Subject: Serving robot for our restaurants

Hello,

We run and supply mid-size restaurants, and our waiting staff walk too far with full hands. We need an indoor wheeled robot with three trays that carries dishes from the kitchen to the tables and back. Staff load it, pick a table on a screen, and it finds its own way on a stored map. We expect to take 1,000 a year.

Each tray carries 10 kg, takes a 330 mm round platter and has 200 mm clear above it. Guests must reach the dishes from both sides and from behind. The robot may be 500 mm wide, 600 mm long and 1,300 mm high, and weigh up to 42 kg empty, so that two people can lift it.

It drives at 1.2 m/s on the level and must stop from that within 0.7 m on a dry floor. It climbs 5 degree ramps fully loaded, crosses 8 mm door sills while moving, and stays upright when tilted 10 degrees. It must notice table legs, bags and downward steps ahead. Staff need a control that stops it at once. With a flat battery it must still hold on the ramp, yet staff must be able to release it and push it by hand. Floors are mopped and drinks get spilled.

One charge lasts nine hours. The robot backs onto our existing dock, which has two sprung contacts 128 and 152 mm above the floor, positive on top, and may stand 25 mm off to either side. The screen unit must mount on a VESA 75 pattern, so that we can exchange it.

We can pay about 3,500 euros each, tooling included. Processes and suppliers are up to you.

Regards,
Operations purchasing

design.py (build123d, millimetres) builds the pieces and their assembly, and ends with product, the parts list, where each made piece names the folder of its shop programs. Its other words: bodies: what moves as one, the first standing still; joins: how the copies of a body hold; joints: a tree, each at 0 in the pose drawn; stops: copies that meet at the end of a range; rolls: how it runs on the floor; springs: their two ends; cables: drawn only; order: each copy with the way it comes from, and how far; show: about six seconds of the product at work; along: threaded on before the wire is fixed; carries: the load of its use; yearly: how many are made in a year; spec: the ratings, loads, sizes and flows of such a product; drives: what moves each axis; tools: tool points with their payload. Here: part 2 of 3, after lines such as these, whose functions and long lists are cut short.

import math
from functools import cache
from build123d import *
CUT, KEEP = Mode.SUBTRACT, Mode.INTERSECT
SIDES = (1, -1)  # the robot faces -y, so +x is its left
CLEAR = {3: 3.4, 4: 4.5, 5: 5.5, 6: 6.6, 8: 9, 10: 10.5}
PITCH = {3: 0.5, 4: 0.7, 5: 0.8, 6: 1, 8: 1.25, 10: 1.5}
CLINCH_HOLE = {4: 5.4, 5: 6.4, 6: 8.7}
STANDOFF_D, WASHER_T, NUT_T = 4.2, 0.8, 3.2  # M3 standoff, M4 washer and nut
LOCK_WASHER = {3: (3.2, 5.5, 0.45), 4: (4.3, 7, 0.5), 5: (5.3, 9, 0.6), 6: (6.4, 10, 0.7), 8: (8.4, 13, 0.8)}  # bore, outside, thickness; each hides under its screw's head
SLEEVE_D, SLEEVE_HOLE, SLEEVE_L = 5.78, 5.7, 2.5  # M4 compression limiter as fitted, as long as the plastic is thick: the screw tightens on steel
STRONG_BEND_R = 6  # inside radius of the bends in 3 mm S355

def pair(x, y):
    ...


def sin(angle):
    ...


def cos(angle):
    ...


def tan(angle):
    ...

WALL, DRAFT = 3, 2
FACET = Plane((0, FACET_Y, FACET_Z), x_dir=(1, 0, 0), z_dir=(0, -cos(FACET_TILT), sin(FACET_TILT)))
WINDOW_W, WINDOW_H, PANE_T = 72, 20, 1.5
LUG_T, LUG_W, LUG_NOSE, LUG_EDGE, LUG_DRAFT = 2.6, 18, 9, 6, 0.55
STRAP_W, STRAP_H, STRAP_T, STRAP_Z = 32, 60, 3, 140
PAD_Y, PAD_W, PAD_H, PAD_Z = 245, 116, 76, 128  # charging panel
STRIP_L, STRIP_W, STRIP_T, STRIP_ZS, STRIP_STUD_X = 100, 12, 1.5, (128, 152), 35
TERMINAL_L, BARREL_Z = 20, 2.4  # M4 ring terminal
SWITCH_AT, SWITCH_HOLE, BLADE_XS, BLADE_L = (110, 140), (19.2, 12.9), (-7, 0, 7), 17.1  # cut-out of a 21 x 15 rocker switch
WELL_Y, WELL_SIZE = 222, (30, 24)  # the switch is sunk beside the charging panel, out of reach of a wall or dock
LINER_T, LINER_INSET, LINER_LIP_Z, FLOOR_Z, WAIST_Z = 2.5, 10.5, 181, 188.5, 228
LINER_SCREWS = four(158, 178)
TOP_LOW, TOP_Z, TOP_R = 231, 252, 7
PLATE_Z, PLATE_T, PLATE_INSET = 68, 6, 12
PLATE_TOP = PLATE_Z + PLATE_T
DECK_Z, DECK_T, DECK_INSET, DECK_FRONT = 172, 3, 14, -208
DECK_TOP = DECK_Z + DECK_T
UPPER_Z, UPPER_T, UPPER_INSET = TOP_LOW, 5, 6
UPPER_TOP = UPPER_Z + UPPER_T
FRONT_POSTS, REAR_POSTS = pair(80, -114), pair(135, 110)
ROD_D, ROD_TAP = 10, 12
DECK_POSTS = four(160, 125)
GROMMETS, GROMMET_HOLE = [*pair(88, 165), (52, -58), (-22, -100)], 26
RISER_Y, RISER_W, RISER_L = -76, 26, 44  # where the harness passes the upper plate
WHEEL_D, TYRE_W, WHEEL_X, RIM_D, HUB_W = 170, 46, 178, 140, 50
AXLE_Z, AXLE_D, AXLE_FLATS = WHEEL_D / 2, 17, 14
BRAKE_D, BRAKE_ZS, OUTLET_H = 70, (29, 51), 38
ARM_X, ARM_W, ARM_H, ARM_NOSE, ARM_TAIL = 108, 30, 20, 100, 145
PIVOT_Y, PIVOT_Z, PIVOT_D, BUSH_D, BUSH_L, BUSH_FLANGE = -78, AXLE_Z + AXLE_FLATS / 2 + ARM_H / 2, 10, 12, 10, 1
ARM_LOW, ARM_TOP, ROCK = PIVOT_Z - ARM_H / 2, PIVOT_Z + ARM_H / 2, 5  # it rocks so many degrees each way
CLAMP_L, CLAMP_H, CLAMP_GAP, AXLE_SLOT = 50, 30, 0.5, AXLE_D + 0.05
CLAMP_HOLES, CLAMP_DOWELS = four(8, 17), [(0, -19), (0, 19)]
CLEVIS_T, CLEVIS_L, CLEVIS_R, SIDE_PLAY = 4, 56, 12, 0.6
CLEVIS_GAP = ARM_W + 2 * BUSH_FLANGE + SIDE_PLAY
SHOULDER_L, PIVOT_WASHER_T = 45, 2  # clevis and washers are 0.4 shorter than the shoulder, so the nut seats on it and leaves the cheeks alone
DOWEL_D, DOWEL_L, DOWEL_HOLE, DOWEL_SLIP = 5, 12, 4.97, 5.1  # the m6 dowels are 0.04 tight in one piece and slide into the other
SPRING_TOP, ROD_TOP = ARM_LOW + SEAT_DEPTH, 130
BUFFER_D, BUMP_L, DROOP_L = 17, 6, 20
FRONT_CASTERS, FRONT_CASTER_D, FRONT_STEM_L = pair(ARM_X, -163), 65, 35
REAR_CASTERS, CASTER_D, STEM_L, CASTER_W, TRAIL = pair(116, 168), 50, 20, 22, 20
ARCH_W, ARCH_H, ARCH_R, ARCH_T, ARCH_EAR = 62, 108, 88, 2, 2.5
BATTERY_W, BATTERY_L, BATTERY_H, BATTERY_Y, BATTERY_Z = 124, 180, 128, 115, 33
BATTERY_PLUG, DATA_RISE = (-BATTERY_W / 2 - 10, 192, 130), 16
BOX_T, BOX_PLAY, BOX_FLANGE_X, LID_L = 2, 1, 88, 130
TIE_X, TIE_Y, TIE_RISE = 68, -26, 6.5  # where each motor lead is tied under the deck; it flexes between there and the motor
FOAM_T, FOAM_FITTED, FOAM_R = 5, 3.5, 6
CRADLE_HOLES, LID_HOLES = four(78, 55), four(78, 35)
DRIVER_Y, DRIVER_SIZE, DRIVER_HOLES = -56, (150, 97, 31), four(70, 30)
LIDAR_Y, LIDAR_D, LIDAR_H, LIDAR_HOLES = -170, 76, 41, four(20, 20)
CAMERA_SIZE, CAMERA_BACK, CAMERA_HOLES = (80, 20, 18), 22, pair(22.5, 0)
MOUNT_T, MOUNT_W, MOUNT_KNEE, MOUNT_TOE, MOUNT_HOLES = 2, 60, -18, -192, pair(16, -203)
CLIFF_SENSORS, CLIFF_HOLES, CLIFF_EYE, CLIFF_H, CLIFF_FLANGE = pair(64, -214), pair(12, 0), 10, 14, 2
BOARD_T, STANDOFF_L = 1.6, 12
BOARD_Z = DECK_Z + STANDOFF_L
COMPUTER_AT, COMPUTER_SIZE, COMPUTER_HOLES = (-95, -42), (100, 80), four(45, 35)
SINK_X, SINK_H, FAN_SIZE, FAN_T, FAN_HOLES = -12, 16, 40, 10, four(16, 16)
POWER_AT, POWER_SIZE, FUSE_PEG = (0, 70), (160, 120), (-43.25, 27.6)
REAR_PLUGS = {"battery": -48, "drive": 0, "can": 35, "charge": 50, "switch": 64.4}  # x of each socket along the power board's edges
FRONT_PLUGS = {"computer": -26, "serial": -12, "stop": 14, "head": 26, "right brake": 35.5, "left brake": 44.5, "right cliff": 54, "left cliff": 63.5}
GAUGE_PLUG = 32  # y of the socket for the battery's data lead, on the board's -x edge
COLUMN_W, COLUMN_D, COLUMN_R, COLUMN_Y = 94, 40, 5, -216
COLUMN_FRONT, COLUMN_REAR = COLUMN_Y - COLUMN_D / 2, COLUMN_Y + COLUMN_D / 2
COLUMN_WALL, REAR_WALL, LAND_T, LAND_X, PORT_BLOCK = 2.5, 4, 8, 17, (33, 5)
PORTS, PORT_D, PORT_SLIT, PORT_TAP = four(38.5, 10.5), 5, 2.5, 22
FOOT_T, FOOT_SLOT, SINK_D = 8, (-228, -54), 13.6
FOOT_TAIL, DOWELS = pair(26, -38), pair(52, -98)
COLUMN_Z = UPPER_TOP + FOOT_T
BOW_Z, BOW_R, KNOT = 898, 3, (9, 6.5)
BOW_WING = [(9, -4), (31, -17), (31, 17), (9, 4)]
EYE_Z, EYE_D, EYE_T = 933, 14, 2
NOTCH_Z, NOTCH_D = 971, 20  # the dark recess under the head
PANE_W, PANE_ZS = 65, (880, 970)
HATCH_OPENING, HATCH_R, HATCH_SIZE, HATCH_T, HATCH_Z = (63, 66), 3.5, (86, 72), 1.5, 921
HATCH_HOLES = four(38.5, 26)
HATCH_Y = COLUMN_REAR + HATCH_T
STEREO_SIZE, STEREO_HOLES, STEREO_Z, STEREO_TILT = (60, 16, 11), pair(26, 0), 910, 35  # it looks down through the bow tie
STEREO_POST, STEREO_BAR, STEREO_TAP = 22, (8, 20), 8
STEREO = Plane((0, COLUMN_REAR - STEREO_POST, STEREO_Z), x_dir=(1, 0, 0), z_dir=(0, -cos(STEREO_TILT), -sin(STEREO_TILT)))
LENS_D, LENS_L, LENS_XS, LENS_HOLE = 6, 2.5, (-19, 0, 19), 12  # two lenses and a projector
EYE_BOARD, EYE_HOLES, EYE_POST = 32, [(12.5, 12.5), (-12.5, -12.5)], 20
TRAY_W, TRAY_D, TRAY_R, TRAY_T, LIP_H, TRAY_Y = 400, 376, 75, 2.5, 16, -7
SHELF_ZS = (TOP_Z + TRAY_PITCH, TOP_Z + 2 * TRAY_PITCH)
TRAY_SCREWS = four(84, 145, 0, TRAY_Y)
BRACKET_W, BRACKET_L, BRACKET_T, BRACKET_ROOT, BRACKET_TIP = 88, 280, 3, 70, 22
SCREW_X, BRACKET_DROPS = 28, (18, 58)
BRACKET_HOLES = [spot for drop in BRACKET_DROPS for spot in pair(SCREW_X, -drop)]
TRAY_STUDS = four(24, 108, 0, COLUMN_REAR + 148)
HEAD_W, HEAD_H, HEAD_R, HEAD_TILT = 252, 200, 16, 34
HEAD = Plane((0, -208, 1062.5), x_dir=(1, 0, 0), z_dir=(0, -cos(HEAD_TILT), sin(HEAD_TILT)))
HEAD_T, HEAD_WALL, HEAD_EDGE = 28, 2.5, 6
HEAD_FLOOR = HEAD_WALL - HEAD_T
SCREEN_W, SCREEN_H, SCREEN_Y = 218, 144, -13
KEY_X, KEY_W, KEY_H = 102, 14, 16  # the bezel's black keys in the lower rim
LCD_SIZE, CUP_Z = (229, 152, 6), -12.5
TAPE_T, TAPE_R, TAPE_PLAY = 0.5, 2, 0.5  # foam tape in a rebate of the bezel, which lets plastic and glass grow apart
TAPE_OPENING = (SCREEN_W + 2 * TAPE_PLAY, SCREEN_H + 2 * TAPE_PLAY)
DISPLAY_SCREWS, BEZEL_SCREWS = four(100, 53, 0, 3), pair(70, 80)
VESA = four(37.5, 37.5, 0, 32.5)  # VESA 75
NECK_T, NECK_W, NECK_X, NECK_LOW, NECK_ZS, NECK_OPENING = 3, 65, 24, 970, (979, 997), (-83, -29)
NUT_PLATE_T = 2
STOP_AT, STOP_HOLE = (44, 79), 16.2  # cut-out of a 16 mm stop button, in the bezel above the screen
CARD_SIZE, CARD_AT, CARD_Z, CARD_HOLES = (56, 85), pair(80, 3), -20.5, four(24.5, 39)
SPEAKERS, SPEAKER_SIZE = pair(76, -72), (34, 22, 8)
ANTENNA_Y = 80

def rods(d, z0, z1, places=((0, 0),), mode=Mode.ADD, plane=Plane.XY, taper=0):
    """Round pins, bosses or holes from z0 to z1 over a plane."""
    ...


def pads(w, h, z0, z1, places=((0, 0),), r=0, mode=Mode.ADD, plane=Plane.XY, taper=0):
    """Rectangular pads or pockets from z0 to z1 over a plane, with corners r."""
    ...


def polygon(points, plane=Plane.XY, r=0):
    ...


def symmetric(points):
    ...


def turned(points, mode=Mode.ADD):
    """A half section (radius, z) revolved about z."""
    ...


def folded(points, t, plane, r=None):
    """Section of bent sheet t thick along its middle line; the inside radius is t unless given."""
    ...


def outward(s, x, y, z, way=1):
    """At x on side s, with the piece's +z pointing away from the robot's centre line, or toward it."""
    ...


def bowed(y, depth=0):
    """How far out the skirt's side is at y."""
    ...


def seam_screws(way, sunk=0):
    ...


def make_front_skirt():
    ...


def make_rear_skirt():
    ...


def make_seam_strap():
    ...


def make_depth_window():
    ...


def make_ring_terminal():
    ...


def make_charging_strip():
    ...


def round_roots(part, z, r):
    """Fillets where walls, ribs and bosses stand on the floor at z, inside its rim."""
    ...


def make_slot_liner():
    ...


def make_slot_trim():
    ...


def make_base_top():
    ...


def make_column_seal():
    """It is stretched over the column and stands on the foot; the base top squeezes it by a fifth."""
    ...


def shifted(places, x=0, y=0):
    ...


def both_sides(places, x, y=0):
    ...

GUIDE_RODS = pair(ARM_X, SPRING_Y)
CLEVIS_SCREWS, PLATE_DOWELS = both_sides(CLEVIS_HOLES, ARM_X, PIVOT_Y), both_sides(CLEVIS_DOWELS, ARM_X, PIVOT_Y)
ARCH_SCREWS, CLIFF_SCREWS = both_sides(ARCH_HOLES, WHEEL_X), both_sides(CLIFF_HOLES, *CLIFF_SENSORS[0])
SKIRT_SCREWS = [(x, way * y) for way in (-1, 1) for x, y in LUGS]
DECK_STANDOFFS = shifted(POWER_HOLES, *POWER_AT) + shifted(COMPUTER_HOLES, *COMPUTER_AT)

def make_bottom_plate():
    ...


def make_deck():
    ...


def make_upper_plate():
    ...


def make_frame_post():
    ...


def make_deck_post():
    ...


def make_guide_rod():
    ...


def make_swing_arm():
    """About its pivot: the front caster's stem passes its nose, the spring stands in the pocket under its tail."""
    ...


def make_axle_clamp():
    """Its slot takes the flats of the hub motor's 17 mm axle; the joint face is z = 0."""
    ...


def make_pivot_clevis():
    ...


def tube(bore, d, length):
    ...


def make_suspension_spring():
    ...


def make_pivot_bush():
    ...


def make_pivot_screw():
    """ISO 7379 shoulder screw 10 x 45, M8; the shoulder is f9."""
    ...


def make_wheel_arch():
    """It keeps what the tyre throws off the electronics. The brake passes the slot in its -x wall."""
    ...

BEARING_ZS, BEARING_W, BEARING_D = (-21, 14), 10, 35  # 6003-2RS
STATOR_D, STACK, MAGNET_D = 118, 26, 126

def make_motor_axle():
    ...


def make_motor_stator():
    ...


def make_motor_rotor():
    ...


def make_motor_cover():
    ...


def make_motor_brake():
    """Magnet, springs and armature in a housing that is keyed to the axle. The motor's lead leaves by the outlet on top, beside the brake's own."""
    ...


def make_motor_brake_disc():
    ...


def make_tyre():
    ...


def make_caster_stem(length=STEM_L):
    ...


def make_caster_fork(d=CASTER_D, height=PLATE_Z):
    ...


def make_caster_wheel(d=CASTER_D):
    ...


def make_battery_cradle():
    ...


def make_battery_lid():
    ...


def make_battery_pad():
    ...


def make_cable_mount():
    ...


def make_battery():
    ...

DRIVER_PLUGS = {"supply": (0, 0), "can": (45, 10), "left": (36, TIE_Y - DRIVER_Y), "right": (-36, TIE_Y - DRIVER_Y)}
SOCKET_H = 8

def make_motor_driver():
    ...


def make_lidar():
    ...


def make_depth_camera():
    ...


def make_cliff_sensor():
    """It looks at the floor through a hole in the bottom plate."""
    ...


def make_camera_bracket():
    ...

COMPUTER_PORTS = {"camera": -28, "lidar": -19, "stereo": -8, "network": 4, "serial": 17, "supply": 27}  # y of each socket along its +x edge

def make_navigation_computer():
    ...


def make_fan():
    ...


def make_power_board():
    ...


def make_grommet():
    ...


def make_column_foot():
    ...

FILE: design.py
def column_section():
    """The extrusion: four open screw ports, and two lands on the rear wall for the brackets' threads."""
    side, front, rear = COLUMN_W / 2 - COLUMN_WALL, COLUMN_WALL - COLUMN_D / 2, COLUMN_D / 2 - REAR_WALL
    (block_x, block_y), land = PORT_BLOCK, COLUMN_D / 2 - LAND_T
    room = [(block_x, front), (block_x, -block_y), (side, -block_y), (side, block_y), (block_x, block_y), (block_x, land), (LAND_X, land), (LAND_X, rear)]
    with BuildSketch() as section:
        RectangleRounded(COLUMN_W, COLUMN_D, COLUMN_R)
        add(polygon(symmetric(room), r=0.5), mode=CUT)
        with Locations(*PORTS):
            Circle(PORT_D / 2, mode=CUT)
        with Locations(*pair(PORTS[0][0], 0)):
            Rectangle(PORT_SLIT, 2 * abs(PORTS[0][1]), mode=CUT)
    return section.sketch


def under_head(y, depth=HEAD_T):
    """Height at y of the plane that lies depth behind the screen."""
    origin = HEAD.offset(-depth).origin
    return origin.Z + (y - origin.Y) / tan(HEAD_TILT)


def bow_tie():
    with BuildSketch() as bow:
        for s in SIDES:
            add(polygon([(s * x, BOW_Z + z) for x, z in BOW_WING[::s]], r=BOW_R))
        with Locations((0, BOW_Z)):
            SlotOverall(*KNOT, rotation=90)
    return bow.sketch


COLUMN_TOP = under_head(COLUMN_Y, HEAD_T + 0.3)  # on its axis; the head stands just clear of it
COLUMN_TAPS = {6: [spot for z in SHELF_ZS for drop in BRACKET_DROPS for spot in pair(SCREW_X, z - drop)], 3: shifted(HATCH_HOLES, y=HATCH_Z)}
NECK_HOLES = [spot for z in NECK_ZS for spot in pair(NECK_X, z)]


def make_column():
    """About its own axis, at its true heights."""
    front, rear = Plane.XZ.offset(COLUMN_D / 2), Plane.XZ.offset(-COLUMN_D / 2)
    with BuildPart() as column:
        extrude(Pos(0, 0, COLUMN_Z) * column_section(), under_head(COLUMN_REAR) + 5 - COLUMN_Z, dir=(0, 0, 1))
        split(bisect_by=Plane((0, 0, COLUMN_TOP), z_dir=HEAD.z_dir), keep=Keep.BOTTOM)
        rods(6, COLUMN_Z, COLUMN_Z + PORT_TAP, PORTS, CUT)
        extrude(front * bow_tie(), COLUMN_WALL, dir=(0, 1, 0), mode=CUT)
        rods(EYE_D, 0, -COLUMN_WALL, [(0, EYE_Z)], CUT, front)
        rods(NOTCH_D, 0, -COLUMN_WALL, [(0, NOTCH_Z)], CUT, front)
        pads(*HATCH_OPENING, 0, LAND_T, [(0, HATCH_Z)], r=HATCH_R, mode=CUT, plane=rear)
        rods(6, 0, LAND_T, COLUMN_TAPS[6], CUT, rear)
        rods(3, 0, LAND_T, COLUMN_TAPS[3], CUT, rear)
        rods(CLEAR[5], 0, LAND_T, NECK_HOLES, CUT, rear)
        pads(NECK_W + 2, 40, 1, -NECK_T - 1, [(0, 32)], mode=CUT, plane=Plane((0, 0, COLUMN_TOP), x_dir=(1, 0, 0), z_dir=HEAD.z_dir))  # the head's bracket leaves through the rear wall
    return column.part


def make_bow_tie_pane():
    """It lies behind the bow tie and the recess, with a hole for each lens."""
    with BuildPart() as pane:
        pads(PANE_W, PANE_ZS[1] - PANE_ZS[0], 0, PANE_T, [(0, sum(PANE_ZS) / 2 - EYE_Z)], r=2)
        rods(8, 0, PANE_T, mode=CUT)
        rods(LENS_HOLE, 0, PANE_T, [(x, BOW_Z - EYE_Z) for x in LENS_XS], CUT)
    return pane.part


def make_camera_window():
    with BuildPart() as window:
        rods(EYE_D - 0.3, 0, EYE_T)
    return window.part


HATCH_STANDOFFS = shifted(EYE_HOLES, y=EYE_Z - HATCH_Z)
POST_END = Plane((0, 0, STEREO_POST), x_dir=(1, 0, 0), z_dir=(0, -sin(STEREO_TILT), cos(STEREO_TILT)))


def make_camera_hatch():
    with BuildPart() as hatch:
        pads(*HATCH_SIZE, 0, HATCH_T, r=4)
        rods(CLEAR[3], 0, HATCH_T, HATCH_HOLES + shifted(STEREO_HOLES, y=STEREO_Z - HATCH_Z), CUT)
        rods(STANDOFF_D, 0, HATCH_T, HATCH_STANDOFFS, CUT)
    return hatch.part


def make_stereo_camera_post():
    """It stands on the hatch at z = 0; its slanted end tilts the camera toward the floor."""
    with BuildPart() as bar:
        pads(*STEREO_BAR, 0, 2 * STEREO_POST)
        split(bisect_by=POST_END, keep=Keep.BOTTOM)
        for end, way in ((Plane.XY, 1), (POST_END, -1)):
            rods(3, 0, way * STEREO_TAP, mode=CUT, plane=end)
            rods(3 - PITCH[3], 0, way * (STEREO_TAP + 2 * PITCH[3]), mode=CUT, plane=end)
    return bar.part


def make_stereo_camera():
    width, height, depth = STEREO_SIZE
    with BuildPart() as camera:
        pads(width, height, 0, 3, r=2)
        pads(width - 15, height, 3, depth, r=2)
        rods(LENS_D, depth, depth + LENS_L, [(x, 0) for x in LENS_XS])
        rods(3.2, 0, 3, STEREO_HOLES, CUT)
    return camera.part


def make_colour_camera():
    with BuildPart() as camera:
        pads(EYE_BOARD, EYE_BOARD, 0, BOARD_T, r=2)
        pads(16, 16, BOARD_T, 7)
        rods(14, 7, 17)
        rods(7, 16.4, 17, mode=CUT)
        rods(3.2, 0, BOARD_T, EYE_HOLES, CUT)
    return camera.part


# ---------------------------------------------------------------- trays

def tray(holes, d):
    """Folded sheet: round flat corners, and a lip along each straight edge."""
    flat_w, flat_d = TRAY_W - 4 * TRAY_T, TRAY_D - 4 * TRAY_T
    with BuildPart() as sheet:
        pads(flat_w, flat_d, 0, TRAY_T, r=TRAY_R)
        for plane, across, along in ((Plane.XZ, TRAY_W, flat_d), (Plane.YZ, TRAY_D, flat_w)):
            edge = (across - TRAY_T) / 2
            extrude(folded([(-edge, LIP_H), (-edge, TRAY_T / 2), (edge, TRAY_T / 2), (edge, LIP_H)], TRAY_T, plane), along / 2 - TRAY_R, both=True)
        fillet(sheet.edges().group_by(Axis.Z)[-1].filter_by(lambda e: e.length < 2 * TRAY_T), 3)
        rods(d, 0, TRAY_T, shifted(holes, y=-TRAY_Y), CUT)
    return sheet.part


def make_upper_tray():
    return tray(TRAY_STUDS, 4)


def make_bottom_tray():
    return tray(TRAY_SCREWS, CLEAR[4])


def make_tray_bracket():
    """A tapered channel whose webs turn in against the column; the tray lies on z = 0, the column is at y = 0."""
    t, r, x = BRACKET_T, STRONG_BEND_R, (BRACKET_W - BRACKET_T) / 2
    with BuildPart() as bracket:
        extrude(folded([(-x, -BRACKET_ROOT), (-x, -t / 2), (x, -t / 2), (x, -BRACKET_ROOT)], t, Plane.XZ.offset(-r - 2 * t), r), BRACKET_L - r - 2 * t, dir=(0, 1, 0))
        extrude(polygon([(30, -BRACKET_ROOT), (BRACKET_L, -BRACKET_ROOT), (BRACKET_L, -BRACKET_TIP)], Plane.YZ), BRACKET_W, both=True, mode=CUT)
        for s in SIDES:
            extrude(folded([(s * x, 20), (s * x, t / 2), (s * (SCREW_X - 11), t / 2)], t, Plane.XY.offset(-BRACKET_ROOT), r), BRACKET_ROOT - r - t, dir=(0, 0, 1))
        rods(CLEAR[6], 0, -t, BRACKET_HOLES, CUT, Plane.XZ)
        rods(CLEAR[4], 0, -t, shifted(TRAY_STUDS, y=-COLUMN_REAR), CUT)
        pads(44, 170, 0, -t, [(0, BRACKET_L / 2 + 10)], r=22, mode=CUT)
    return bracket.part


# ---------------------------------------------------------------- head

def head_form(depth=0):
    with BuildPart() as form:
        pads(HEAD_W - 2 * depth, HEAD_H - 2 * depth, 0, depth - HEAD_T, r=HEAD_R - depth, taper=1.5)
        fillet(form.edges().group_by(Axis.Z)[0], HEAD_EDGE - depth)
    return form.part


def head_wells():
    with BuildPart() as wells:
        rods(7.6, -HEAD_T, CUP_Z - HEAD_WALL, DISPLAY_SCREWS + BEZEL_SCREWS, taper=1)
        rods(CLEAR[3], CUP_Z - HEAD_WALL, CUP_Z, DISPLAY_SCREWS + BEZEL_SCREWS)
    return wells.part


CARD_SCREWS = [spot for at in CARD_AT for spot in shifted(CARD_HOLES, *at)]


def make_head_shell():
    with BuildPart() as shell:
        add(head_form())
        add(head_form(HEAD_WALL), mode=CUT)
        rods(11.6, HEAD_FLOOR, CUP_Z, DISPLAY_SCREWS + BEZEL_SCREWS, taper=1)
        rods(5, HEAD_FLOOR, CARD_Z, CARD_SCREWS, taper=1)
        round_roots(shell, HEAD_FLOOR, 0.7)
        add(head_wells(), mode=CUT)
        rods(1.7, CARD_Z, HEAD_FLOOR - 0.6, CARD_SCREWS, CUT)
        pads(KEY_W + 0.4, 14, 0, -KEY_H - 0.2, pair(KEY_X, -HEAD_H / 2), mode=CUT, taper=1)
        pads(NECK_W + 3, NECK_OPENING[1] - NECK_OPENING[0], -HEAD_T, HEAD_FLOOR, [(0, sum(NECK_OPENING) / 2)], r=1.5, mode=CUT)
        rods(SLEEVE_HOLE, -HEAD_T, HEAD_FLOOR, VESA, CUT)
        for places, length in ((SPEAKERS, 14), (CARD_AT, 44)):  # sound slots and vents
            pads(2.4, length, -HEAD_T, HEAD_FLOOR, [(x + 6 * k, y) for x, y in places for k in range(-2, 3)], r=1.2, mode=CUT)
    return shell.part


def bezel_form():
    inset = HEAD_WALL + 0.4
    with BuildPart() as form:
        pads(HEAD_W - 2 * inset, HEAD_H - 2 * inset, 0, -7, r=HEAD_R - inset, taper=1.5)
        pads(KEY_W, inset + 2, 0, -7, pair(KEY_X, (inset + 2 - HEAD_H) / 2), taper=1)
    return form.part


def make_bezel():
    inset = HEAD_WALL + 2
    with BuildPart() as bezel:
        add(bezel_form())
        pads(HEAD_W - 2 * inset - 0.4, HEAD_H - 2 * inset - 0.4, -7, -HEAD_WALL, r=HEAD_R - inset, mode=CUT, taper=1.5)
        rods(5.9, -HEAD_WALL, CUP_Z, BEZEL_SCREWS, taper=0.5)
        fillet(bezel.edges().filter_by_position(Axis.Z, -HEAD_WALL - 0.01, 0.01 - HEAD_WALL), 0.7)
        pads(KEY_W - 0.25, HEAD_WALL, -7, -KEY_H, pair(KEY_X, (HEAD_WALL - HEAD_H) / 2 + 0.13), taper=1)
        pads(KEY_W - 4, 4, -7, -HEAD_WALL, pair(KEY_X, HEAD_WALL + 2.2 - HEAD_H / 2), mode=CUT, taper=1.5)
        pads(SCREEN_W, SCREEN_H, 0, -HEAD_WALL, [(0, SCREEN_Y)], r=1, mode=CUT)
        pads(*(size + 2 * TAPE_PLAY for size in LCD_SIZE[:2]), -HEAD_WALL, TAPE_T - HEAD_WALL, [(0, SCREEN_Y)], r=TAPE_R + TAPE_PLAY, mode=CUT, taper=3)
        rods(2.4, CUP_Z, 0.4 - HEAD_WALL, BEZEL_SCREWS, CUT, taper=0.5)
        rods(STOP_HOLE, -HEAD_WALL, 0, [STOP_AT], CUT)
    return bezel.part


def make_display_tape():
    """A frame of double-sided foam tape on the display's rim."""
    with BuildPart() as tape:
        pads(*LCD_SIZE[:2], 0, TAPE_T, r=TAPE_R)
        pads(*TAPE_OPENING, 0, TAPE_T, r=TAPE_R - TAPE_PLAY, mode=CUT)
    return tape.part


def make_touch_display():
    width, height, thickness = LCD_SIZE
    with BuildPart() as display:
        pads(SCREEN_W - 0.6, SCREEN_H - 0.6, 0, -HEAD_WALL, [(0, SCREEN_Y)], r=1)
        pads(width, height, -HEAD_WALL, -HEAD_WALL - thickness, [(0, SCREEN_Y)], r=2)
        rods(7, -HEAD_WALL - thickness, CUP_Z, DISPLAY_SCREWS)
        rods(3, CUP_Z, CUP_Z + 7, DISPLAY_SCREWS, CUT)
    return display.part


NECK_Y = COLUMN_REAR - LAND_T - NECK_T / 2


def make_head_bracket():
    """One leg lies on the column's lands, the other behind the head, with plain holes for any VESA 75 screen."""
    middle = HEAD.offset(-HEAD_T - NECK_T / 2)
    tip, width = middle.from_local_coords((0, VESA[-1][1] + 8, 0)), 2 * VESA[0][0] + 16
    with BuildPart() as bracket:
        extrude(folded([(NECK_Y, NECK_LOW), (NECK_Y, under_head(NECK_Y, HEAD_T + NECK_T / 2)), (tip.Y, tip.Z)], NECK_T, Plane.YZ, STRONG_BEND_R), NECK_W / 2, both=True)
        pads(width, width, -NECK_T / 2, NECK_T / 2, [(0, (VESA[0][1] + VESA[-1][1]) / 2)], r=5, plane=middle)
        rods(CLEAR[4], -NECK_T, NECK_T, VESA, CUT, middle)
        rods(CLINCH_HOLE[5], -NECK_Y - NECK_T, -NECK_Y + NECK_T, NECK_HOLES, CUT, Plane.XZ)
    return bracket.part


def make_nut_plate():
    """It lies on the floor of the head shell and holds the nuts for the bracket's screws."""
    width, middle = 2 * VESA[0][0] + 16, [(0, (VESA[0][1] + VESA[-1][1]) / 2)]
    with BuildPart() as plate:
        pads(width, width, 0, NUT_PLATE_T, middle, r=5)
        pads(width - 35, width - 35, 0, NUT_PLATE_T, middle, r=5, mode=CUT)
        rods(CLINCH_HOLE[4], 0, NUT_PLATE_T, VESA, CUT)
    return plate.part


def make_head_board():
    with BuildPart() as board:
        pads(*CARD_SIZE, 0, BOARD_T, r=3)
        rods(2.7, 0, BOARD_T, CARD_HOLES, CUT)
    return board.part


CARD_PORTS = {"camera": -24, "network": -6, "five": 4, "audio": 16, "display": 27}  # y of each socket along its +x edge


def make_display_computer():
    with BuildPart() as computer:
        add(make_head_board())
        pads(26, 26, BOARD_T, 8, [(-6, 0)])
        pads(26, 2, 4, 8, [(-6, y) for y in range(-8, 9, 4)], mode=CUT)
        pads(10, 7, BOARD_T, 8, [(CARD_SIZE[0] / 2 - 5, y) for y in CARD_PORTS.values()])
        pads(4, 4, BOARD_T, 5, [(10, CARD_SIZE[1] / 2 - 2)])  # antenna socket
    return computer.part


def make_speaker():
    with BuildPart() as speaker:
        pads(*SPEAKER_SIZE[:2], 0, SPEAKER_SIZE[2], r=3)
        pads(SPEAKER_SIZE[0] - 5, SPEAKER_SIZE[1] - 6, 0, 1, r=4, mode=CUT)
    return speaker.part


def make_antenna():
    with BuildPart() as antenna:
        pads(46, 12, 0, 1, r=1)
    return antenna.part


def make_stop_button():
    """16 mm mushroom button with a short body; the panel's outer face is z = 0."""
    with BuildPart() as button:
        turned([(0, -16), (7, -16), (7, -10), (8, -10), (8, 0), (11, 0), (11, 3), (8, 4), (8, 10), (14.5, 11), (14.5, 16), (11, 19), (0, 20)])
    return button.part


def make_rocker_switch():
    with BuildPart() as switch:
        pads(21, 15, 0, 2)
        pads(19, 12.7, -11, 0)
        pads(0.8, 4.8, -BLADE_L, -11, [(x, 0) for x in BLADE_XS])
        extrude(polygon(symmetric([(9.4, -9), (10.1, -WALL - 0.05)]), Plane.XZ), 3, both=True)  # snap barbs
        extrude(polygon([(-8.3, 2), (8.3, 2), (8.3, 5), (0, 3.1), (-8.3, 3.1)], Plane.XZ), 5, both=True)
    return switch.part


# ---------------------------------------------------------------- standard fasteners

def hex_socket(flats, z, depth):
    with BuildSketch(Plane.XY.offset(z - depth)) as socket:
        RegularPolygon(flats / 2, 6, major_radius=False)
    extrude(socket.sketch, depth, mode=CUT)


def shank(d, length):
    lead = min(0.12 * d, 0.6)
    return [(d / 2, 0), (d / 2, lead - length), (d / 2 - lead, -length), (0, -length)]


@cache
def button_screw(d, length):
    across, high, key = {3: (5.7, 1.65, 2), 4: (7.6, 2.2, 2.5), 5: (9.5, 2.75, 3), 6: (10.5, 3.3, 4), 8: (14, 4.4, 5)}[d]
    with BuildPart() as screw:
        with BuildSketch(Plane.XZ):
            with BuildLine():
                Polyline((across / 2, 0.15 * high), (across / 2, 0), *shank(d, length), (0, high), (0.6 * key, high))
                RadiusArc((0.6 * key, high), (across / 2, 0.15 * high), 0.62 * across)
            make_face()
        revolve(axis=Axis.Z)
        hex_socket(key, high, 0.6 * high)
    return screw.part


@cache
def cap_screw(d, length):
    across, key = {3: (5.5, 2.5), 6: (10, 5)}[d]
    with BuildPart() as screw:
        turned([(0, d), (across / 2 - d / 12, d), (across / 2, 0.9 * d), (across / 2, 0), *shank(d, length)])
        hex_socket(key, d, 0.55 * d)
    return screw.part


@cache
def countersunk_screw(d, length):
    with BuildPart() as screw:
        turned([(0, 0), (1.12 * d, 0), (d / 2, -0.62 * d), *shank(d, length)[1:]])
        hex_socket(2 * d / 3, 0, 0.4 * d)
    return screw.part


def tapping_screw(d, length):
    with BuildPart() as screw:
        turned([(0, 0.83 * d), (0.62 * d, 0.83 * d), (0.95 * d, 0.48 * d), (0.95 * d, 0), (d / 2, 0), (d / 2, 0.8 * d - length), (0.1 * d, -length), (0, -length)])
        pads(d, 0.2 * d, 0.4 * d, 0.83 * d, mode=CUT)
        pads(0.2 * d, d, 0.4 * d, 0.83 * d, mode=CUT)
    return screw.part


@cache
def lock_nut(d):
    flats, body, high = {4: (7, 3.2, 5), 8: (13, 6.8, 9.2), 10: (16, 8.4, 11.4)}[d]
    with BuildPart() as nut:
        with BuildSketch():
            RegularPolygon(flats / 2, 6, major_radius=False)
        extrude(amount=body)
        turned([(0, body), (0.47 * flats, body), (0.4 * flats, high), (0, high)])
        rods(d, 0, high, mode=CUT)
    return nut.part


@cache
def lock_washer(d):
    """Conical and serrated on both faces; drawn flat, as tightened."""
    return tube(*LOCK_WASHER[d])


def plain_nut():
    with BuildPart() as nut:
        with BuildSketch():
            RegularPolygon(3.5, 6, major_radius=False)
            Circle(2, mode=CUT)
        extrude(amount=NUT_T)
    return nut.part


def clinch_nut(d):
    across, high = {4: (7.9, 2), 5: (8.7, 2), 6: (11, 4)}[d]
    with BuildPart() as nut:
        turned([(d / 2, -0.9), (CLINCH_HOLE[d] / 2, -0.9), (CLINCH_HOLE[d] / 2, 0), (across / 2, 0), (across / 2, high), (d / 2, high)])
    return nut.part


def pin(d, length):
    with BuildPart() as rod:
        turned([(0, 0), (d / 2, 0), (d / 2, length - 0.5), (d / 2 - 0.5, length), (0, length)])
    return rod.part


# ---------------------------------------------------------------- places

UP, DOWN, REARWARD, FORWARD = (0, 0, 0), (180, 0, 0), (-90, 0, 0), (90, 0, 0)  # where a piece's +z points


def at(places, z, turn=UP, frame=Plane.XY):
    return [frame.location * Location((x, y, z), turn) for x, y in places]


def on_wall(places, y, turn):
    return [Location((x, y, z), turn) for x, z in places]


def hubs(z=0):
    return [outward(s, WHEEL_X - z, 0, AXLE_Z, -1) for s in SIDES]


POSTS = FRONT_POSTS + REAR_POSTS
CLEVIS_X = CLEVIS_GAP / 2 + CLEVIS_T
CLAMP_Z = AXLE_Z + AXLE_FLATS / 2 - CLAMP_GAP
CLAMP_SCREWS, STEREO_SCREWS = both_sides(CLAMP_HOLES, ARM_X), shifted(STEREO_HOLES, y=STEREO_Z)
SCREW_HEAD_X = ARM_X + CLEVIS_X + PIVOT_WASHER_T
TERMINAL_STUDS, STRIP_STUDS = ([(s * STRIP_STUD_X, z) for z in STRIP_ZS] for s in SIDES)
STRIP_NUT_Y = PAD_Y - WALL - WASHER_T
TERMINAL_Y = STRIP_NUT_Y - NUT_T  # the ring lies between two nuts, so no plastic is in its grip
FAN_AT, FAN_Z = (COMPUTER_AT[0] + SINK_X, COMPUTER_AT[1]), BOARD_Z + SINK_H
CENTRE = [(0, 0)]
# Screws that clamp metal to metal over less than their diameter, or clamp a sleeve in plastic, stand on lock washers: the thread and the seats of each kind
LOCKED = {
    "Bump stop": (5, at(GUIDE_RODS, ROD_TOP + 2)),
    "Arch": (4, at(ARCH_SCREWS, PLATE_TOP + ARCH_EAR)),
    "Cradle": (5, at(shifted(CRADLE_HOLES, y=BATTERY_Y), PLATE_Z - BOX_T, DOWN)),
    "Lid": (5, at(shifted(LID_HOLES, y=BATTERY_Y), PLATE_TOP + BOX_T)),
    "Driver": (4, at(shifted(DRIVER_HOLES, y=DRIVER_Y), PLATE_TOP + 2.5)),
    "Camera bracket": (4, at(MOUNT_HOLES, PLATE_TOP + MOUNT_T)),
    "Frame": (8, at(POSTS, PLATE_Z, DOWN) + at(REAR_POSTS, UPPER_TOP)),
    "Deck post": (5, at(DECK_POSTS, DECK_TOP)),
    "Liner": (4, at(LINER_SCREWS, DECK_TOP + LINER_T)),
    "Hatch": (3, on_wall(COLUMN_TAPS[3], HATCH_Y, REARWARD)),
    "Stereo post": (3, on_wall(STEREO_SCREWS, HATCH_Y, REARWARD)),
    "Bracket": (6, on_wall(COLUMN_TAPS[6], COLUMN_REAR + BRACKET_T, REARWARD)),
    "Head": (4, at(VESA, -HEAD_T - NECK_T, DOWN, HEAD)),
}


def seats(name):
    return LOCKED[name][1]


def heads(name):
    d, places = LOCKED[name]
    return [place * Pos(0, 0, LOCK_WASHER[d][2]) for place in places]


if __name__ == "__main__":
    frame_post, deck_post, guide_rod, arm, clamp, clevis = make_frame_post(), make_deck_post(), make_guide_rod(), make_swing_arm(), make_axle_clamp(), make_pivot_clevis()
    bush, pivot_screw, spring, arch = make_pivot_bush(), make_pivot_screw(), make_suspension_spring(), make_wheel_arch()
    bump_stop, droop_stop, stop_washer = tube(ROD_D - 0.4, BUFFER_D, BUMP_L), tube(ROD_D - 0.4, BUFFER_D, DROOP_L), tube(5.5, 18, 2)
    axle, stator, rotor, cover, tyre = make_motor_axle(), make_motor_stator(), make_motor_rotor(), make_motor_cover(), make_tyre()
    magnets, encoder, brake, brake_disc = tube(STATOR_D + 1, MAGNET_D, STACK), tube(30, 64, 3), make_motor_brake(), make_motor_brake_disc()
    inner_ring, outer_ring = tube(AXLE_D, 22.8, BEARING_W), tube(22.9, BEARING_D, BEARING_W)
    stem, fork, caster_wheel = make_caster_stem(), make_caster_fork(), make_caster_wheel()
    front_stem, front_fork, front_wheel = make_caster_stem(FRONT_STEM_L), make_caster_fork(FRONT_CASTER_D, ARM_LOW), make_caster_wheel(FRONT_CASTER_D)
    battery_pad, grommet, strap, strip, speaker = make_battery_pad(), make_grommet(), make_seam_strap(), make_charging_strip(), make_speaker()
    bracket, upper_tray, cliff_sensor, stereo_post = make_tray_bracket(), make_upper_tray(), make_cliff_sensor(), make_stereo_camera_post()
    washer10, washer4, stud, dowel = tube(10.5, 20, 2), tube(4.3, 9, WASHER_T), pin(4, 12), pin(DOWEL_D, DOWEL_L)
    standoff, eye_post = (tube(3, STANDOFF_D, length) for length in (STANDOFF_L, EYE_POST))
    sleeve = tube(CLEAR[4], SLEEVE_D, SLEEVE_L)
    clinch4, clinch6, column_screw, card_screw, bezel_screw = clinch_nut(4), clinch_nut(6), countersunk_screw(6, 25), tapping_screw(2.2, 6.5), tapping_screw(2.9, 9.5)

    assembly = Compound(children=[
        Location((0, 0, PLATE_Z)) * make_bottom_plate(),  # Bottom plate-1
        *[p * stem for p in at(REAR_CASTERS, PLATE_Z)],  # Caster stem
        *[p * fork for p in at(REAR_CASTERS, PLATE_Z)],  # Caster fork
        *[Location((x, y + TRAIL, CASTER_D / 2), (0, 90, 0)) * caster_wheel for x, y in REAR_CASTERS],  # Caster wheel
        *[p * front_stem for p in at(FRONT_CASTERS, ARM_LOW)],  # Front caster stem
        *[p * front_fork for p in at(FRONT_CASTERS, ARM_LOW)],  # Front caster fork
        *[Location((x, y + TRAIL, FRONT_CASTER_D / 2), (0, 90, 0)) * front_wheel for x, y in FRONT_CASTERS],  # Front caster wheel
        *[p * washer10 for p in at(FRONT_CASTERS, ARM_TOP) + at(REAR_CASTERS, PLATE_TOP)],  # Caster washer
        *[p * lock_nut(10) for p in at(FRONT_CASTERS, ARM_TOP + 2) + at(REAR_CASTERS, PLATE_TOP + 2)],  # Caster nut
        *[p * guide_rod for p in at(GUIDE_RODS, PLATE_TOP)],  # Guide rod
        *[p * button_screw(5, 16) for p in at(GUIDE_RODS, PLATE_Z, DOWN)],  # Guide rod screw
        *[p * droop_stop for p in at(GUIDE_RODS, PLATE_TOP)],  # Droop stop
        *[p * spring for p in at(GUIDE_RODS, PLATE_TOP)],  # Suspension spring
        *[p * bump_stop for p in at(GUIDE_RODS, ROD_TOP - BUMP_L)],  # Bump stop
        *[p * stop_washer for p in at(GUIDE_RODS, ROD_TOP)],  # Bump stop washer
        *[p * lock_washer(5) for p in seats("Bump stop")],  # Bump stop lock washer
        *[p * button_screw(5, 12) for p in heads("Bump stop")],  # Bump stop screw
        *[p * dowel for p in at(PLATE_DOWELS, PLATE_Z)],  # Clevis dowel
        *[p * clevis for p in at(pair(ARM_X, PIVOT_Y), PLATE_TOP)],  # Pivot clevis
        *[p * clinch6 for p in at(CLEVIS_SCREWS, PLATE_TOP + CLEVIS_T)],  # Clevis nut
        *[p * button_screw(6, 16) for p in at(CLEVIS_SCREWS, PLATE_Z, DOWN)],  # Clevis screw
        *[p * arm for p in at(pair(ARM_X, PIVOT_Y), PIVOT_Z)],  # Swing arm
        *[outward(s, ARM_X + way * ARM_W / 2, PIVOT_Y, PIVOT_Z, way) * bush for s in SIDES for way in SIDES],  # Pivot bush
        *[outward(s, ARM_X + way * CLEVIS_X, PIVOT_Y, PIVOT_Z, way) * washer10 for s in SIDES for way in SIDES],  # Pivot washer
        *[outward(s, SCREW_HEAD_X, PIVOT_Y, PIVOT_Z) * pivot_screw for s in SIDES],  # Pivot screw
        *[outward(s, SCREW_HEAD_X - SHOULDER_L, PIVOT_Y, PIVOT_Z, -1) * lock_nut(8) for s in SIDES],  # Pivot nut
        *[p * dowel for p in at(both_sides(CLAMP_DOWELS, ARM_X), ARM_LOW + DOWEL_L / 2, DOWN)],  # Clamp dowel
        *[p * clamp for p in at(pair(ARM_X, 0), CLAMP_Z)],  # Axle clamp
        *[p * cap_screw(6, 45) for p in at(CLAMP_SCREWS, CLAMP_Z - CLAMP_H, DOWN)],  # Clamp screw
        *[p * axle for p in hubs()],  # Motor axle
        *[p * stator for p in hubs()],  # Motor stator
        *[p * encoder for p in hubs(2)],  # Motor encoder
        *[p * inner_ring for z in BEARING_ZS for p in hubs(z)],  # Motor bearing inner ring
        *[p * outer_ring for z in BEARING_ZS for p in hubs(z)],  # Motor bearing outer ring
        *[p * magnets for p in hubs(-STACK / 2)],  # Motor magnets
        *[p * rotor for p in hubs()],  # Motor rotor
        *[p * cover for p in hubs()],  # Motor cover
        *[p * brake for p in hubs()],  # Motor brake
        *[p * brake_disc for p in hubs()],  # Motor brake disc
        *[p * tyre for p in hubs()],  # Tyre
        *[Location((s * WHEEL_X, 0, PLATE_TOP), (0, 0, 90 - 90 * s)) * arch for s in SIDES],  # Wheel arch

        *[p * sleeve for p in at(ARCH_SCREWS, PLATE_TOP)],  # Arch sleeve
        *[p * lock_washer(4) for p in seats("Arch")],  # Arch lock washer
        *[p * button_screw(4, 10) for p in heads("Arch")],  # Arch screw
        Location((0, BATTERY_Y, 0)) * make_battery_cradle(),  # Battery cradle-1
        Location((0, BATTERY_Y, BATTERY_Z)) * make_battery(),  # Battery-1
        Location((0, BATTERY_Y, 0)) * make_battery_lid(),  # Battery lid-1
        *[p * make_cable_mount() for p in at(pair(TIE_X, TIE_Y), DECK_Z, DOWN)],  # Cable mount
        *[Location((0, BATTERY_Y, z)) * battery_pad for z in (BATTERY_Z - FOAM_FITTED, BATTERY_Z + BATTERY_H + FOAM_FITTED - FOAM_T)],  # Battery pad
        *[p * lock_washer(5) for p in seats("Cradle")],  # Cradle lock washer
        *[p * button_screw(5, 10) for p in heads("Cradle")],  # Cradle screw
        *[p * lock_washer(5) for p in seats("Lid")],  # Lid lock washer
        *[p * button_screw(5, 10) for p in heads("Lid")],  # Lid screw
        Location((0, DRIVER_Y, PLATE_TOP)) * make_motor_driver(),  # Motor driver-1
        *[p * lock_washer(4) for p in seats("Driver")],  # Driver lock washer
        *[p * button_screw(4, 10) for p in heads("Driver")],  # Driver screw
        Location() * make_camera_bracket(),  # Camera bracket-1
        *[p * lock_washer(4) for p in seats("Camera bracket")],  # Camera bracket lock washer
        *[p * button_screw(4, 10) for p in heads("Camera bracket")],  # Camera bracket screw
        FACET.offset(-CAMERA_BACK).location * make_depth_camera(),  # Depth camera-1
        *[p * button_screw(3, 6) for p in at(CAMERA_HOLES, -CAMERA_BACK - MOUNT_T, DOWN, FACET)],  # Depth camera screw
        *[p * cliff_sensor for p in at(CLIFF_SENSORS, PLATE_TOP)],  # Cliff sensor
        *[p * button_screw(3, 8) for p in at(CLIFF_SCREWS, PLATE_TOP + CLIFF_FLANGE)],  # Cliff sensor screw
        *[p * frame_post for p in at(POSTS, PLATE_TOP)],  # Frame post
        *[p * lock_washer(8) for p in seats("Frame")],  # Frame lock washer
        *[p * button_screw(8, 25) for p in heads("Frame") + at(FRONT_POSTS, COLUMN_Z)],  # Frame screw
        *[p * deck_post for p in at(DECK_POSTS, PLATE_TOP)],  # Deck post
        *[p * lock_washer(5) for p in seats("Deck post")],  # Deck post lock washer
        *[p * button_screw(5, 12) for p in at(DECK_POSTS, PLATE_Z, DOWN) + heads("Deck post")],  # Deck post screw
        Location((0, 0, DECK_Z)) * make_deck(),  # Deck-1
        *[p * clinch4 for p in at(LINER_SCREWS, DECK_Z, DOWN)],  # Deck nut
        *[p * standoff for p in at(DECK_STANDOFFS, DECK_Z)],  # Deck standoff
        *[p * grommet for p in at(GROMMETS, DECK_Z)],  # Grommet
        Location((0, LIDAR_Y, DECK_TOP)) * make_lidar(),  # Lidar-1
        *[p * button_screw(3, 8) for p in at(shifted(LIDAR_HOLES, y=LIDAR_Y), DECK_Z, DOWN)],  # Lidar screw
        Location((*POWER_AT, BOARD_Z)) * make_power_board(),  # Power board-1
        Location((*COMPUTER_AT, BOARD_Z)) * make_navigation_computer(),  # Navigation computer-1
        *[p * button_screw(3, 6) for p in at(DECK_STANDOFFS, BOARD_Z + BOARD_T)],  # Board screw
        Location((*FAN_AT, FAN_Z)) * make_fan(),  # Fan-1
        *[p * cap_screw(3, 16) for p in at(shifted(FAN_HOLES, *FAN_AT), FAN_Z + FAN_T)],  # Fan screw
        Location() * make_slot_liner(),  # Slot liner-1
        *[p * sleeve for p in at(LINER_SCREWS, DECK_TOP)],  # Liner sleeve
        *[p * lock_washer(4) for p in seats("Liner")],  # Liner lock washer
        *[p * button_screw(4, 8) for p in heads("Liner")],  # Liner screw
        Location() * make_slot_trim(),  # Slot trim-1
        Location() * make_front_skirt(),  # Front skirt-1
        Location() * make_rear_skirt(),  # Rear skirt-1
        *[p * washer4 for p in at(SKIRT_SCREWS, PLATE_Z - LUG_T, DOWN)],  # Skirt washer
        *[p * button_screw(4, 10) for p in at(SKIRT_SCREWS, PLATE_Z - LUG_T - WASHER_T, DOWN)],  # Skirt screw
        *[outward(s, bowed(STRAP_W / 2, WALL) - STRAP_T, 0, STRAP_Z) * strap for s in SIDES],  # Seam strap
        *[p * countersunk_screw(3, 6) for way in SIDES for p in seam_screws(way, 0.04)],  # Seam screw
        FACET.offset(-PANE_T).location * make_depth_window(),  # Depth window-1
        *[Location((0, PAD_Y, z), REARWARD) * strip for z in STRIP_ZS],  # Charging strip
        *[p * stud for p in on_wall(STRIP_STUDS, PAD_Y + STRIP_T, FORWARD)],  # Strip stud
        *[p * pin(4, 15) for p in on_wall(TERMINAL_STUDS, PAD_Y + STRIP_T, FORWARD)],  # Terminal stud
        *[p * washer4 for p in on_wall(STRIP_STUDS + TERMINAL_STUDS, PAD_Y - WALL, FORWARD)],  # Strip washer
        *[p * plain_nut() for p in on_wall(TERMINAL_STUDS, STRIP_NUT_Y, FORWARD)],  # Terminal nut
        *[p * make_ring_terminal() for p in on_wall(TERMINAL_STUDS, TERMINAL_Y, FORWARD)],  # Ring terminal
        *[p * lock_nut(4) for p in on_wall(STRIP_STUDS, STRIP_NUT_Y, FORWARD) + on_wall(TERMINAL_STUDS, TERMINAL_Y - WASHER_T, FORWARD)],  # Strip nut
        on_wall([SWITCH_AT], WELL_Y, REARWARD)[0] * make_rocker_switch(),  # Power switch-1
        Location((0, 0, UPPER_Z)) * make_upper_plate(),  # Upper plate-1
        *[p * clinch6 for p in at(FOOT_TAIL, UPPER_Z, DOWN)],  # Foot nut
        *[p * dowel for p in at(DOWELS, UPPER_Z)],  # Foot dowel
        Location((0, 0, UPPER_TOP)) * make_column_foot(),  # Column foot-1
        *[p * button_screw(6, 20) for p in at(FOOT_TAIL, COLUMN_Z)],  # Foot screw
        Location((0, COLUMN_Y, 0)) * make_column(),  # Column-1
        Location((0, COLUMN_Y, COLUMN_Z)) * make_column_seal(),  # Column seal-1
        *[p * column_screw for p in at(shifted(PORTS, y=COLUMN_Y), UPPER_TOP + 0.08, DOWN)],  # Column screw
        Location((0, COLUMN_FRONT + COLUMN_WALL + PANE_T, EYE_Z), FORWARD) * make_bow_tie_pane(),  # Bow tie pane-1
        Location((0, COLUMN_FRONT + COLUMN_WALL, EYE_Z), FORWARD) * make_camera_window(),  # Camera window-1
        Location((0, HATCH_Y, HATCH_Z), FORWARD) * make_camera_hatch(),  # Camera hatch-1
        *[p * lock_washer(3) for p in seats("Hatch")],  # Hatch lock washer
        *[p * button_screw(3, 8) for p in heads("Hatch")],  # Hatch screw
        *[p * stereo_post for p in on_wall(STEREO_SCREWS, COLUMN_REAR, FORWARD)],  # Stereo camera post
        *[p * lock_washer(3) for p in seats("Stereo post")],  # Stereo post lock washer
        *[p * button_screw(3, 8) for p in heads("Stereo post")],  # Stereo post screw
        *[p * eye_post for p in on_wall(shifted(EYE_HOLES, y=EYE_Z), HATCH_Y, FORWARD)],  # Colour camera standoff
        STEREO.location * make_stereo_camera(),  # Stereo camera-1
        Location((0, HATCH_Y - EYE_POST, EYE_Z), FORWARD) * make_colour_camera(),  # Colour camera-1
        *[p * button_screw(3, 8) for p in at(STEREO_HOLES, 3, UP, STEREO)],  # Stereo camera screw
        *[p * button_screw(3, 6) for p in on_wall(shifted(EYE_HOLES, y=EYE_Z), HATCH_Y - EYE_POST - BOARD_T, FORWARD)],  # Colour camera screw
        Location() * make_base_top(),  # Base top-1
        Location((0, TRAY_Y, TOP_Z)) * make_bottom_tray(),  # Bottom tray-1
        *[p * button_screw(4, 25) for p in at(TRAY_SCREWS, TOP_Z + TRAY_T)],  # Tray screw
        *[Location((0, COLUMN_REAR, z)) * bracket for z in SHELF_ZS],  # Tray bracket
        *[p * lock_washer(6) for p in seats("Bracket")],  # Bracket lock washer
        *[p * button_screw(6, 12) for p in heads("Bracket")],  # Bracket screw
        *[Location((0, TRAY_Y, z)) * upper_tray for z in SHELF_ZS],  # Upper tray
        *[p * stud for z in SHELF_ZS for p in at(TRAY_STUDS, z + TRAY_T, DOWN)],  # Tray stud
        *[p * lock_nut(4) for z in SHELF_ZS for p in at(TRAY_STUDS, z - BRACKET_T, DOWN)],  # Tray nut
        HEAD.location * make_head_shell(),  # Head shell-1
        Location() * make_head_bracket(),  # Head bracket-1
        HEAD.location * Location((0, 0, HEAD_FLOOR)) * make_nut_plate(),  # Nut plate-1
        *[p * clinch4 for p in at(VESA, HEAD_FLOOR + NUT_PLATE_T, UP, HEAD)],  # Head nut
        *[p * clinch_nut(5) for p in on_wall(NECK_HOLES, NECK_Y - NECK_T / 2, FORWARD)],  # Neck nut
        *[p * sleeve for p in at(VESA, -HEAD_T, UP, HEAD)],  # Head sleeve
        *[p * lock_washer(4) for p in seats("Head")],  # Head lock washer
        *[p * button_screw(4, 10) for p in heads("Head")],  # Head screw
        *[p * button_screw(5, 14) for p in on_wall(NECK_HOLES, COLUMN_REAR, REARWARD)],  # Neck screw
        at(CARD_AT, CARD_Z, UP, HEAD)[1] * make_display_computer(),  # Display computer-1
        at(CARD_AT, CARD_Z, UP, HEAD)[0] * make_head_board(),  # Head board-1
        *[p * card_screw for p in at(CARD_SCREWS, CARD_Z + BOARD_T, UP, HEAD)],  # Card screw
        *[p * speaker for p in at(SPEAKERS, HEAD_FLOOR, UP, HEAD)],  # Speaker
        HEAD.location * Location((*STOP_AT, 0)) * make_stop_button(),  # Stop button-1
        HEAD.location * Location((*STOP_AT, -HEAD_WALL), DOWN) * tube(16, 21, 4),  # Stop button nut-1
        HEAD.location * make_bezel(),  # Bezel-1
        HEAD.location * Location((0, SCREEN_Y, -HEAD_WALL)) * make_display_tape(),  # Display tape-1
        HEAD.location * make_touch_display(),  # Touch display-1
        HEAD.location * Location((0, ANTENNA_Y, -HEAD_WALL), DOWN) * make_antenna(),  # Antenna-1
        *[p * button_screw(3, 8) for p in at(DISPLAY_SCREWS, CUP_Z - HEAD_WALL, DOWN, HEAD)],  # Display screw
        *[p * bezel_screw for p in at(BEZEL_SCREWS, CUP_Z - HEAD_WALL, DOWN, HEAD)],  # Bezel screw
    ])


# ---------------------------------------------------------------- harness

def cable(d, finish, *corners, first="frame"):
    """A run through its corners, bent at 3.2 diameters; up to the end of its first bend it moves with the body first."""
    spots = [Vector(c) for c in corners]
    ways = [(b - a).normalized() for a, b in zip(spots, spots[1:])]
    through = [(spots[0], ways[0])]
    for spot, before, after in zip(spots[1:], ways, ways[1:]):
        reach = 3.2 * d * tan(before.get_angle(after) / 2)
        through += [(spot - before * reach, before), (spot + after * reach, after)]
    through.append((spots[-1], ways[-1]))
    return {"d": d, "finish": finish, "through": [[first if k < 3 else "frame", list(spot), list(way)] for k, (spot, way) in enumerate(through)]}


def in_head(x, y, z):
    return HEAD.from_local_coords((x, y, z))


def into_head(x, y, z):
    """Where a cable that rises at x, y meets the level z of the head."""
    return x, y, under_head(y, -z)


def up_the_column(x, y):
    rise, level = RISER_Y + 12, UPPER_TOP + FOOT_T / 2
    return (x, rise, level), (x, COLUMN_Y, level), (x, COLUMN_Y, BOW_Z - 90), (x, y, BOW_Z - 40)


RED, BLACK, GREY, BLUE = "red plastic", "black plastic", "grey plastic", "blue plastic"
PLUG_Z, REAR_EDGE, FRONT_EDGE = BOARD_Z + 5.5, POWER_AT[1] + POWER_SIZE[1] / 2 - 2, POWER_AT[1] - POWER_SIZE[1] / 2 + 2
PORT = {name: Vector(COMPUTER_AT[0] + COMPUTER_SIZE[0] / 2 + 2, COMPUTER_AT[1] + y, PLUG_Z) for name, y in COMPUTER_PORTS.items()}
DRIVER = {name: Vector(x, DRIVER_Y + y, PLATE_TOP + DRIVER_SIZE[2] + SOCKET_H) for name, (x, y) in DRIVER_PLUGS.items()}
CARD_X, CARD_Y, WIRE_Z = CARD_AT[0][0] - CARD_SIZE[0] / 2, CARD_AT[0][1], CARD_Z + 4
(DROP_X, DROP_Y), (FRONT_DROP_X, FRONT_DROP_Y) = GROMMETS[0], GROMMETS[2]
RISE_Y, BARREL_Y, BLADE_TIP, TIE_Z = RISER_Y + 12, TERMINAL_Y - BARREL_Z, WELL_Y - BLADE_L, DECK_Z - TIE_RISE
OUTLET_X, OUTLET_Z, GAUGE_Y = WHEEL_X - BRAKE_ZS[1] + 9, AXLE_Z + OUTLET_H, POWER_AT[1] + GAUGE_PLUG
STEREO_OUTLET = STEREO.from_local_coords((-7.5, -STEREO_SIZE[1] / 2, 4))
SPEAKER_TOP, CARD_LOW = SPEAKERS[0][1] + SPEAKER_SIZE[1] / 2, CARD_Y - CARD_SIZE[1] / 2 + 1
DISPLAY_PORT_Y = CARD_Y + CARD_PORTS["display"]
LOOP_X, LOOP_Y, LOOP_Z = -14, -35, -12  # where the display's and the antenna's leads turn back behind the screen


def rear_plug(name, dx=0, y=REAR_EDGE):
    return REAR_PLUGS[name] + dx, y, PLUG_Z


def front_plug(name, y=FRONT_EDGE):
    return FRONT_PLUGS[name], y, PLUG_Z


def beside(port, x):
    return x, PORT[port].Y, PLUG_Z


def rear_drop(name, dx, x, dy, z):
    """From a socket on the power board's rear edge sideways to a grommet, and down through it to z."""
    return rear_plug(name, dx), rear_plug(name, dx, DROP_Y + dy), (x, DROP_Y + dy, PLUG_Z), (x, DROP_Y + dy, z)


def front_drop(name, dx, z):
    """From z up through the front grommet to a socket on the power board's front edge."""
    x = FRONT_DROP_X + dx
    return (x, FRONT_DROP_Y, z), (x, FRONT_DROP_Y, PLUG_Z), (x, FRONT_DROP_Y + 20, PLUG_Z), front_plug(name, -14), front_plug(name)


# The leads to the battery, the rear skirt and the screen lie in loops, so that each can be drawn off 120 mm and unplugged
CABLES = [
    *(cable(3.5, colour, *rear_drop("battery", dx, -DROP_X, dy, 156), (x, DROP_Y + dy, 156), (x, BATTERY_PLUG[1], BATTERY_PLUG[2] + dx), Vector(BATTERY_PLUG) + (0, 0, dx))
      for colour, dx, dy, x in ((BLACK, -3.6, -5.7, -160), (RED, 3.6, -1.9, -155))),
    cable(3, GREY, (2 - POWER_SIZE[0] / 2, GAUGE_Y, PLUG_Z), (-DROP_X - 6, GAUGE_Y, PLUG_Z), (-DROP_X - 6, DROP_Y + 3, PLUG_Z), (-DROP_X - 6, DROP_Y + 3, 148), (-148, DROP_Y + 3, 148),
          (-148, BATTERY_PLUG[1], BATTERY_PLUG[2] + DATA_RISE), Vector(BATTERY_PLUG) + (0, 0, DATA_RISE)),
    *(cable(3.5, colour, *rear_drop("drive", dx, -DROP_X, dy, z), (-DROP_X, DRIVER["supply"].Y, z), (-dx, DRIVER["supply"].Y, z), DRIVER["supply"] - (dx, 0, 0))
      for colour, dx, dy, z in ((RED, -3.6, 1.9, 138), (BLACK, 3.6, 5.7, 134))),
    cable(3, GREY, *rear_drop("can", 0, DROP_X + 4, 6.2, 136), (DROP_X + 4, DRIVER["can"].Y, 136), (DRIVER["can"].X, DRIVER["can"].Y, 136), DRIVER["can"]),
    *(cable(2.5, colour, *rear_drop("charge", dx, DROP_X, dy, low), (160, DROP_Y + dy, low), (150, 200, low), (84, 200, low), (64, 218, z), (64, BARREL_Y, z), (STRIP_STUD_X + 12, BARREL_Y, z))
      for colour, dx, dy, low, z in ((RED, -2.5, 3, 114, STRIP_ZS[1]), (BLACK, 2.5, 0.2, 110, STRIP_ZS[0]))),
    *(cable(2, RED, *rear_drop("switch", 4 * k, DROP_X, -4.9 - 2.3 * k, 160), (167 + 3 * k, DROP_Y - 4.9 - 2.3 * k, 160), (167 + 3 * k, 185 + 3 * k, SWITCH_AT[1]),
            (SWITCH_AT[0] + blade, 185 + 3 * k, SWITCH_AT[1]), (SWITCH_AT[0] + blade, BLADE_TIP, SWITCH_AT[1])) for k, blade in enumerate(BLADE_XS, -1)),
    *(cable(6.5, BLACK, (s * OUTLET_X, 0, OUTLET_Z), (s * OUTLET_X, 0, 152), (s * (TIE_X + 18), TIE_Y, TIE_Z), (DRIVER[side].X, TIE_Y, TIE_Z), DRIVER[side], first=side + " arm")
      for s, side in zip(SIDES, ("left", "right"))),
    *(cable(3, GREY, (s * OUTLET_X, -9, OUTLET_Z), (s * OUTLET_X, -9, 148), *front_drop(side + " brake", 2 * s - 4, 148), first=side + " arm") for s, side in zip(SIDES, ("left", "right"))),
    *(cable(2.5, BLACK, (x, y, PLATE_TOP + CLIFF_H), (x, y, 130), (FRONT_DROP_X + 2 * s + 4, -110, 161), *front_drop(side + " cliff", 2 * s + 4, 161))
      for s, side, (x, y) in zip(SIDES, ("left", "right"), CLIFF_SENSORS)),
    cable(4, BLACK, front_plug("computer"), beside("supply", FRONT_PLUGS["computer"]), PORT["supply"]),
    cable(3, GREY, front_plug("serial"), beside("serial", FRONT_PLUGS["serial"]), PORT["serial"]),
    cable(4, BLACK, (0, LIDAR_Y + LIDAR_D / 2 + 4, DECK_TOP + 5.5), (0, -112, DECK_TOP + 5.5), (0, -92, PLUG_Z), beside("lidar", -17), PORT["lidar"]),
    cable(4, BLUE, *(FACET.from_local_coords((-x, 0, -13)) for x in (CAMERA_SIZE[0] / 2, 56)), (-56, -190, 158), (*GROMMETS[3], 158), (*GROMMETS[3], PLUG_Z), beside("camera", GROMMETS[3][0]), PORT["camera"]),
    *(cable(1.2, colour, (FAN_AT[0] + FAN_SIZE / 2, FAN_AT[1] + y, FAN_Z + 4), (FAN_AT[0] + 38, FAN_AT[1] + y, FAN_Z + 4), (FAN_AT[0] + 38, FAN_AT[1] + y, BOARD_Z + BOARD_T)) for colour, y in ((RED, 9), (BLACK, 11))),
    cable(4, BLUE, PORT["stereo"], beside("stereo", -7.5), (-7.5, RISE_Y, 215), *up_the_column(-7.5, -210)[:3], STEREO_OUTLET - STEREO.y_dir * 14, STEREO_OUTLET),
    cable(5, GREY, PORT["network"], beside("network", -2.5), (-2.5, RISE_Y, 214), *up_the_column(-2.5, -210), into_head(-2.5, -210, WIRE_Z),
          in_head(-2.5, CARD_Y + CARD_PORTS["network"], WIRE_Z), in_head(-CARD_X, CARD_Y + CARD_PORTS["network"], WIRE_Z)),
    cable(3, "yellow plastic", front_plug("stop"), front_plug("stop", -20), (2.5, RISE_Y, PLUG_Z), *up_the_column(2.5, -210), into_head(2.5, -210, -12.6),
          *(in_head(x, y, -12.6) for x, y in ((2.5, 45), (23, 45), (23, -20), (STOP_AT[0], -20), (STOP_AT[0], STOP_AT[1] - 6.6)))),
